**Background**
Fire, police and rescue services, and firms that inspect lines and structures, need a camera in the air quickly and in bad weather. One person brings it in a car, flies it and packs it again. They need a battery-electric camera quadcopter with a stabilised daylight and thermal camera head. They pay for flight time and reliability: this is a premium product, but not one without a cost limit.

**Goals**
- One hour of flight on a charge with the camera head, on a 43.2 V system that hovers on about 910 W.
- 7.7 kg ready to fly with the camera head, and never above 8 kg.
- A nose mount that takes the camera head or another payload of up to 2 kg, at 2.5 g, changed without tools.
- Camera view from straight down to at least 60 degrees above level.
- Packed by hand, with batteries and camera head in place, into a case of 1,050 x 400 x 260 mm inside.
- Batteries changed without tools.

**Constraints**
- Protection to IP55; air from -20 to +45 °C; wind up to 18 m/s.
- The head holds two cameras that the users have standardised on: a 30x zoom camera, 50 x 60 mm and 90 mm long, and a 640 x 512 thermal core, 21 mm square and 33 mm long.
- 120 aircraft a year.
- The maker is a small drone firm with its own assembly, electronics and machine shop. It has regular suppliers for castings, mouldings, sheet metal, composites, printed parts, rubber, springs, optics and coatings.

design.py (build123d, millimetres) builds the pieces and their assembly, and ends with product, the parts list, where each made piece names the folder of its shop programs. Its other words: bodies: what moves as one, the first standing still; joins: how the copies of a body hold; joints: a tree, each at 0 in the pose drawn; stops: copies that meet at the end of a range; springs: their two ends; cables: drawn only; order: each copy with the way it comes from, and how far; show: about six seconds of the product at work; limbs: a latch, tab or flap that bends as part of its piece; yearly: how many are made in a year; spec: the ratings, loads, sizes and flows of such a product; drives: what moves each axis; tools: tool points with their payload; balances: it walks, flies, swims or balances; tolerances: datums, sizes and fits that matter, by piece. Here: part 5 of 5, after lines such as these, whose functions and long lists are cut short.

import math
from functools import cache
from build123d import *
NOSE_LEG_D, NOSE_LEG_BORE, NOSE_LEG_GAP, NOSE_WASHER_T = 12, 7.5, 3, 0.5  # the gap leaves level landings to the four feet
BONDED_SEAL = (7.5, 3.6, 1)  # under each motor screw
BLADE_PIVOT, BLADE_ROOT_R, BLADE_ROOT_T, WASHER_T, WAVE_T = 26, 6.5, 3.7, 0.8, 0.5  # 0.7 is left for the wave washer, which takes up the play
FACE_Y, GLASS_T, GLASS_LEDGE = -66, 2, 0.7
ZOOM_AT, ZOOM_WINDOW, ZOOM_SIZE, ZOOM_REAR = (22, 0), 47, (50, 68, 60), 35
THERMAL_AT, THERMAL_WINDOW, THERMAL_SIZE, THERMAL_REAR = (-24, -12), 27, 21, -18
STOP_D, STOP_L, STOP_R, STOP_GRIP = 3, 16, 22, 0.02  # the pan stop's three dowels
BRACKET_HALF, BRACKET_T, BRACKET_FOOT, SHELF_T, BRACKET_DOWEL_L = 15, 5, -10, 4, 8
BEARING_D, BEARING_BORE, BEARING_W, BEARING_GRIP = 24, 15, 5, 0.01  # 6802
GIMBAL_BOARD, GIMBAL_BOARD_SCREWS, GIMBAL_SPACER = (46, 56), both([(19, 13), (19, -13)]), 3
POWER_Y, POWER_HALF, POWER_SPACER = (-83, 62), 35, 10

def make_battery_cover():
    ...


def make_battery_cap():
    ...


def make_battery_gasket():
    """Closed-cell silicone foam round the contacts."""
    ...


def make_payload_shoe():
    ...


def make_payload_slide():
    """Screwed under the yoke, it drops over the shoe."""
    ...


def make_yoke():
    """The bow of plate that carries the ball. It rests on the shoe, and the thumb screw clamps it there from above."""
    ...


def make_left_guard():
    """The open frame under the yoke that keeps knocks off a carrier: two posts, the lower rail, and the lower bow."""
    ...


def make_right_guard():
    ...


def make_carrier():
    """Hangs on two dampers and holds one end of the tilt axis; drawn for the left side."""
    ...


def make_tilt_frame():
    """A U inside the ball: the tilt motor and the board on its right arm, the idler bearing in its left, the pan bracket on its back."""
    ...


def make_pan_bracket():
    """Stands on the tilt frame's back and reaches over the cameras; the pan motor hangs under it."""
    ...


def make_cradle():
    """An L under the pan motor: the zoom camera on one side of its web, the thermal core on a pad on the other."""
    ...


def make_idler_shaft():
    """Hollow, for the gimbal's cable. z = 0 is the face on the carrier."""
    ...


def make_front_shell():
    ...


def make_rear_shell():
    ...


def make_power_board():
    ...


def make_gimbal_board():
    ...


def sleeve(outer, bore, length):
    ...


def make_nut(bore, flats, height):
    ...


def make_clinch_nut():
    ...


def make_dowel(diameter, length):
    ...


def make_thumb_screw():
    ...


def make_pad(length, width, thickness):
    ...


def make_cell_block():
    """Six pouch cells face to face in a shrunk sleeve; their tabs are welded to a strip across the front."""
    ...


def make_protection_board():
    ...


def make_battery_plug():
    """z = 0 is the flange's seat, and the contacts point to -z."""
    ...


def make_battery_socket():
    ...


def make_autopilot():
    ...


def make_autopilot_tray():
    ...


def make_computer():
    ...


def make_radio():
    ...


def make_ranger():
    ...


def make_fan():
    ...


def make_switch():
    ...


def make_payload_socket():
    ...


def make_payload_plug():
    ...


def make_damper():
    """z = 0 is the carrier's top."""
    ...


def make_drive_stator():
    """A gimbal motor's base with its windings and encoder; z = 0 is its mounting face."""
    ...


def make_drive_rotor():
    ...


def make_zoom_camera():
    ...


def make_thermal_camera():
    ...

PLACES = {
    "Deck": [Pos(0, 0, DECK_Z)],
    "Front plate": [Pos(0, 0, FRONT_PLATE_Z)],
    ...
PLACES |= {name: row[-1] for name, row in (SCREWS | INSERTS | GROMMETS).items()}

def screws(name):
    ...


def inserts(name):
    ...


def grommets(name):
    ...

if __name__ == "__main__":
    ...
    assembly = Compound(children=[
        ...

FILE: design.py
        *[place * make_battery_cover() for place in PLACES["Battery cover"]],  # Battery cover
        *[place * make_battery_cap() for place in PLACES["Battery cap"]],  # Battery cap
        *[place * make_cell_block() for place in PLACES["Cell block"]],  # Cell block
        *[place * make_protection_board() for place in PLACES["Protection board"]],  # Protection board
        *[place * make_battery_socket() for place in PLACES["Battery socket"]],  # Battery socket
        *[place * make_battery_gasket() for place in PLACES["Battery gasket"]],  # Battery gasket
        *[place * make_battery_plug() for place in PLACES["Battery plug"]],  # Battery plug
        *[place * make_power_board() for place in PLACES["Power board"]],  # Power board
        *[place * make_nut(2.5, 5, POWER_SPACER) for place in PLACES["Board spacer"]],  # Board spacer
        *[place * make_switch() for place in PLACES["Power switch"]],  # Power switch
        *[place * make_autopilot_tray() for place in PLACES["Autopilot tray"]],  # Autopilot tray
        *[place * make_pad(60, 36, 2) for place in PLACES["Damping pad"]],  # Damping pad
        *[place * make_autopilot() for place in PLACES["Autopilot"]],  # Autopilot
        *[place * make_computer() for place in PLACES["Video computer"]],  # Video computer
        *[place * make_radio() for place in PLACES["Radio"]],  # Radio
        *[place * make_ranger() for place in PLACES["Height sensor"]],  # Height sensor
        *[place * make_fan() for place in PLACES["Fan"]],  # Fan
        *[place * make_payload_shoe() for place in PLACES["Payload shoe"]],  # Payload shoe
        *[place * make_payload_socket() for place in PLACES["Payload socket"]],  # Payload socket
        *[place * make_payload_plug() for place in PLACES["Payload plug"]],  # Payload plug
        *[place * make_yoke() for place in PLACES["Yoke"]],  # Yoke
        *[place * make_payload_slide() for place in PLACES["Payload slide"]],  # Payload slide
        *[place * make_left_guard() for place in PLACES["Left guard"]],  # Left guard
        *[place * make_right_guard() for place in PLACES["Right guard"]],  # Right guard
        *[place * make_thumb_screw() for place in PLACES["Thumb screw"]],  # Thumb screw
        *[place * make_damper() for place in PLACES["Damper"]],  # Damper
        *[place * make_carrier() for place in PLACES["Carrier"]],  # Carrier
        *[place * make_idler_shaft() for place in PLACES["Idler shaft"]],  # Idler shaft
        *[place * sleeve(17.9, BEARING_BORE, BEARING_W) for place in PLACES["Idler inner ring"]],  # Idler inner ring
        *[place * sleeve(BEARING_D, 18, BEARING_W) for place in PLACES["Idler outer ring"]],  # Idler outer ring
        *[place * make_drive_rotor() for place in PLACES["Tilt rotor"]],  # Tilt rotor
        *[place * make_drive_stator() for place in PLACES["Tilt stator"]],  # Tilt stator
        *[place * make_tilt_frame() for place in PLACES["Tilt frame"]],  # Tilt frame
        *[place * make_pan_bracket() for place in PLACES["Pan bracket"]],  # Pan bracket
        *[place * make_dowel(STOP_D, BRACKET_DOWEL_L) for place in PLACES["Bracket dowel"]],  # Bracket dowel
        *[place * make_drive_stator() for place in PLACES["Pan stator"]],  # Pan stator
        *[place * make_drive_rotor() for place in PLACES["Pan rotor"]],  # Pan rotor
        *[place * make_cradle() for place in PLACES["Cradle"]],  # Cradle
        *[place * make_dowel(STOP_D, STOP_L) for place in PLACES["Stop dowel"]],  # Stop dowel

        *[place * make_zoom_camera() for place in PLACES["Zoom camera"]],  # Zoom camera
        *[place * make_thermal_camera() for place in PLACES["Thermal camera"]],  # Thermal camera
        *[place * make_gimbal_board() for place in PLACES["Gimbal board"]],  # Gimbal board
        *[place * sleeve(5, 2.7, GIMBAL_SPACER) for place in PLACES["Gimbal spacer"]],  # Gimbal spacer
        *[place * make_rear_shell() for place in PLACES["Rear shell"]],  # Rear shell
        *[place * make_front_shell() for place in PLACES["Front shell"]],  # Front shell
        *[place * sleeve(ZOOM_WINDOW, 0, GLASS_T) for place in PLACES["Zoom window"]],  # Zoom window
        *[place * sleeve(THERMAL_WINDOW, 0, GLASS_T) for place in PLACES["Thermal window"]],  # Thermal window
        *[place * sleeve(9, 4.3, WASHER_T) for place in PLACES["Pivot washer"]],  # Pivot washer
        *[place * sleeve(7, 3.2, NOSE_WASHER_T) for place in PLACES["Nose leg washer"]],  # Nose leg washer
        *[place * sleeve(*BONDED_SEAL) for place in PLACES["Motor screw seal"]],  # Motor screw seal
        *[place * make_clinch_nut() for place in PLACES["Fan nut"]],  # Fan nut
        *[place * make_clinch_nut() for place in PLACES["Scoop nut"]],  # Scoop nut
        *[place * make_nut(6, 10, 3) for place in PLACES["Aerial nut"]],  # Aerial nut
        *[place * make_nut(12, 18, 6) for place in PLACES["Switch nut"]],  # Switch nut
        *screws("Deck screw"),  # Deck screw
        *screws("Spacer screw"),  # Spacer screw
        *screws("Front standoff screw"),  # Front standoff screw
        *screws("Rear plate screw"),  # Rear plate screw
        *screws("Block screw"),  # Block screw
        *screws("Standoff screw"),  # Standoff screw
        *screws("Lower standoff screw"),  # Lower standoff screw
        *screws("Front plate screw"),  # Front plate screw
        *screws("Shoulder screw"),  # Shoulder screw
        *screws("Mast screw"),  # Mast screw
        *screws("Rear mast screw"),  # Rear mast screw
        *screws("Cap screw"),  # Cap screw
        *screws("Vent screw"),  # Vent screw
        *screws("Hood screw"),  # Hood screw
        *screws("Nose screw"),  # Nose screw
        *screws("Chin screw"),  # Chin screw
        *screws("Shoe screw"),  # Shoe screw
        *screws("Plug screw"),  # Plug screw
        *screws("Power board screw"),  # Power board screw
        *screws("Pivot screw"),  # Pivot screw
        *screws("Belly screw"),  # Belly screw
        *screws("Hatch screw"),  # Hatch screw
        *screws("Computer screw"),  # Computer screw
        *screws("Module screw"),  # Module screw
        *screws("Fan screw"),  # Fan screw
        *screws("Scoop screw"),  # Scoop screw
        *screws("Aerial screw"),  # Aerial screw
        *screws("Leg screw"),  # Leg screw
        *screws("Nose leg screw"),  # Nose leg screw
        *screws("Clamp screw"),  # Clamp screw
        *screws("Motor screw"),  # Motor screw
        *screws("Controller screw"),  # Controller screw
        *screws("Sink screw"),  # Sink screw
        *screws("Hub screw"),  # Hub screw
        *screws("Slide screw"),  # Slide screw
        *screws("Guard screw"),  # Guard screw
        *screws("Carrier screw"),  # Carrier screw
        *screws("Tilt stator screw"),  # Tilt stator screw
        *screws("Pan stator screw"),  # Pan stator screw
        *screws("Bracket screw"),  # Bracket screw
        *screws("Cradle screw"),  # Cradle screw
        *screws("Zoom screw"),  # Zoom screw
        *screws("Thermal screw"),  # Thermal screw
        *screws("Gimbal board screw"),  # Gimbal board screw
        *screws("Rear shell screw"),  # Rear shell screw
        *screws("Ball screw"),  # Ball screw
        *inserts("Deck insert"),  # Deck insert
        *inserts("Belly insert"),  # Belly insert
        *inserts("Leg insert"),  # Leg insert
        *inserts("Plug insert"),  # Plug insert
        *inserts("Nose plate insert"),  # Nose plate insert
        *inserts("Nose wall insert"),  # Nose wall insert
        *inserts("Chin insert"),  # Chin insert
        *inserts("Left shoulder insert"),  # Left shoulder insert
        *inserts("Right shoulder insert"),  # Right shoulder insert
        *inserts("Chimney insert"),  # Chimney insert
        *inserts("Front mast insert"),  # Front mast insert
        *inserts("Post insert"),  # Post insert
        *inserts("Block foot insert"),  # Block foot insert
        *inserts("Block top insert"),  # Block top insert
        *inserts("Rear mast insert"),  # Rear mast insert
        *inserts("Tray insert"),  # Tray insert
        *inserts("Aerial insert"),  # Aerial insert
        *inserts("Shell insert"),  # Shell insert
        *grommets("Root grommet"),  # Root grommet
        *grommets("Pod grommet"),  # Pod grommet
        *grommets("Lead grommet"),  # Lead grommet
        *grommets("Left nose grommet"),  # Left nose grommet
        *grommets("Right nose grommet"),  # Right nose grommet
        *grommets("Mast grommet"),  # Mast grommet
        *grommets("Deck grommet"),  # Deck grommet
        *grommets("Belly grommet"),  # Belly grommet
        *grommets("Idler grommet"),  # Idler grommet
        *grommets("Breather"),  # Breather
        *grommets("Pack vent"),  # Pack vent
    ])
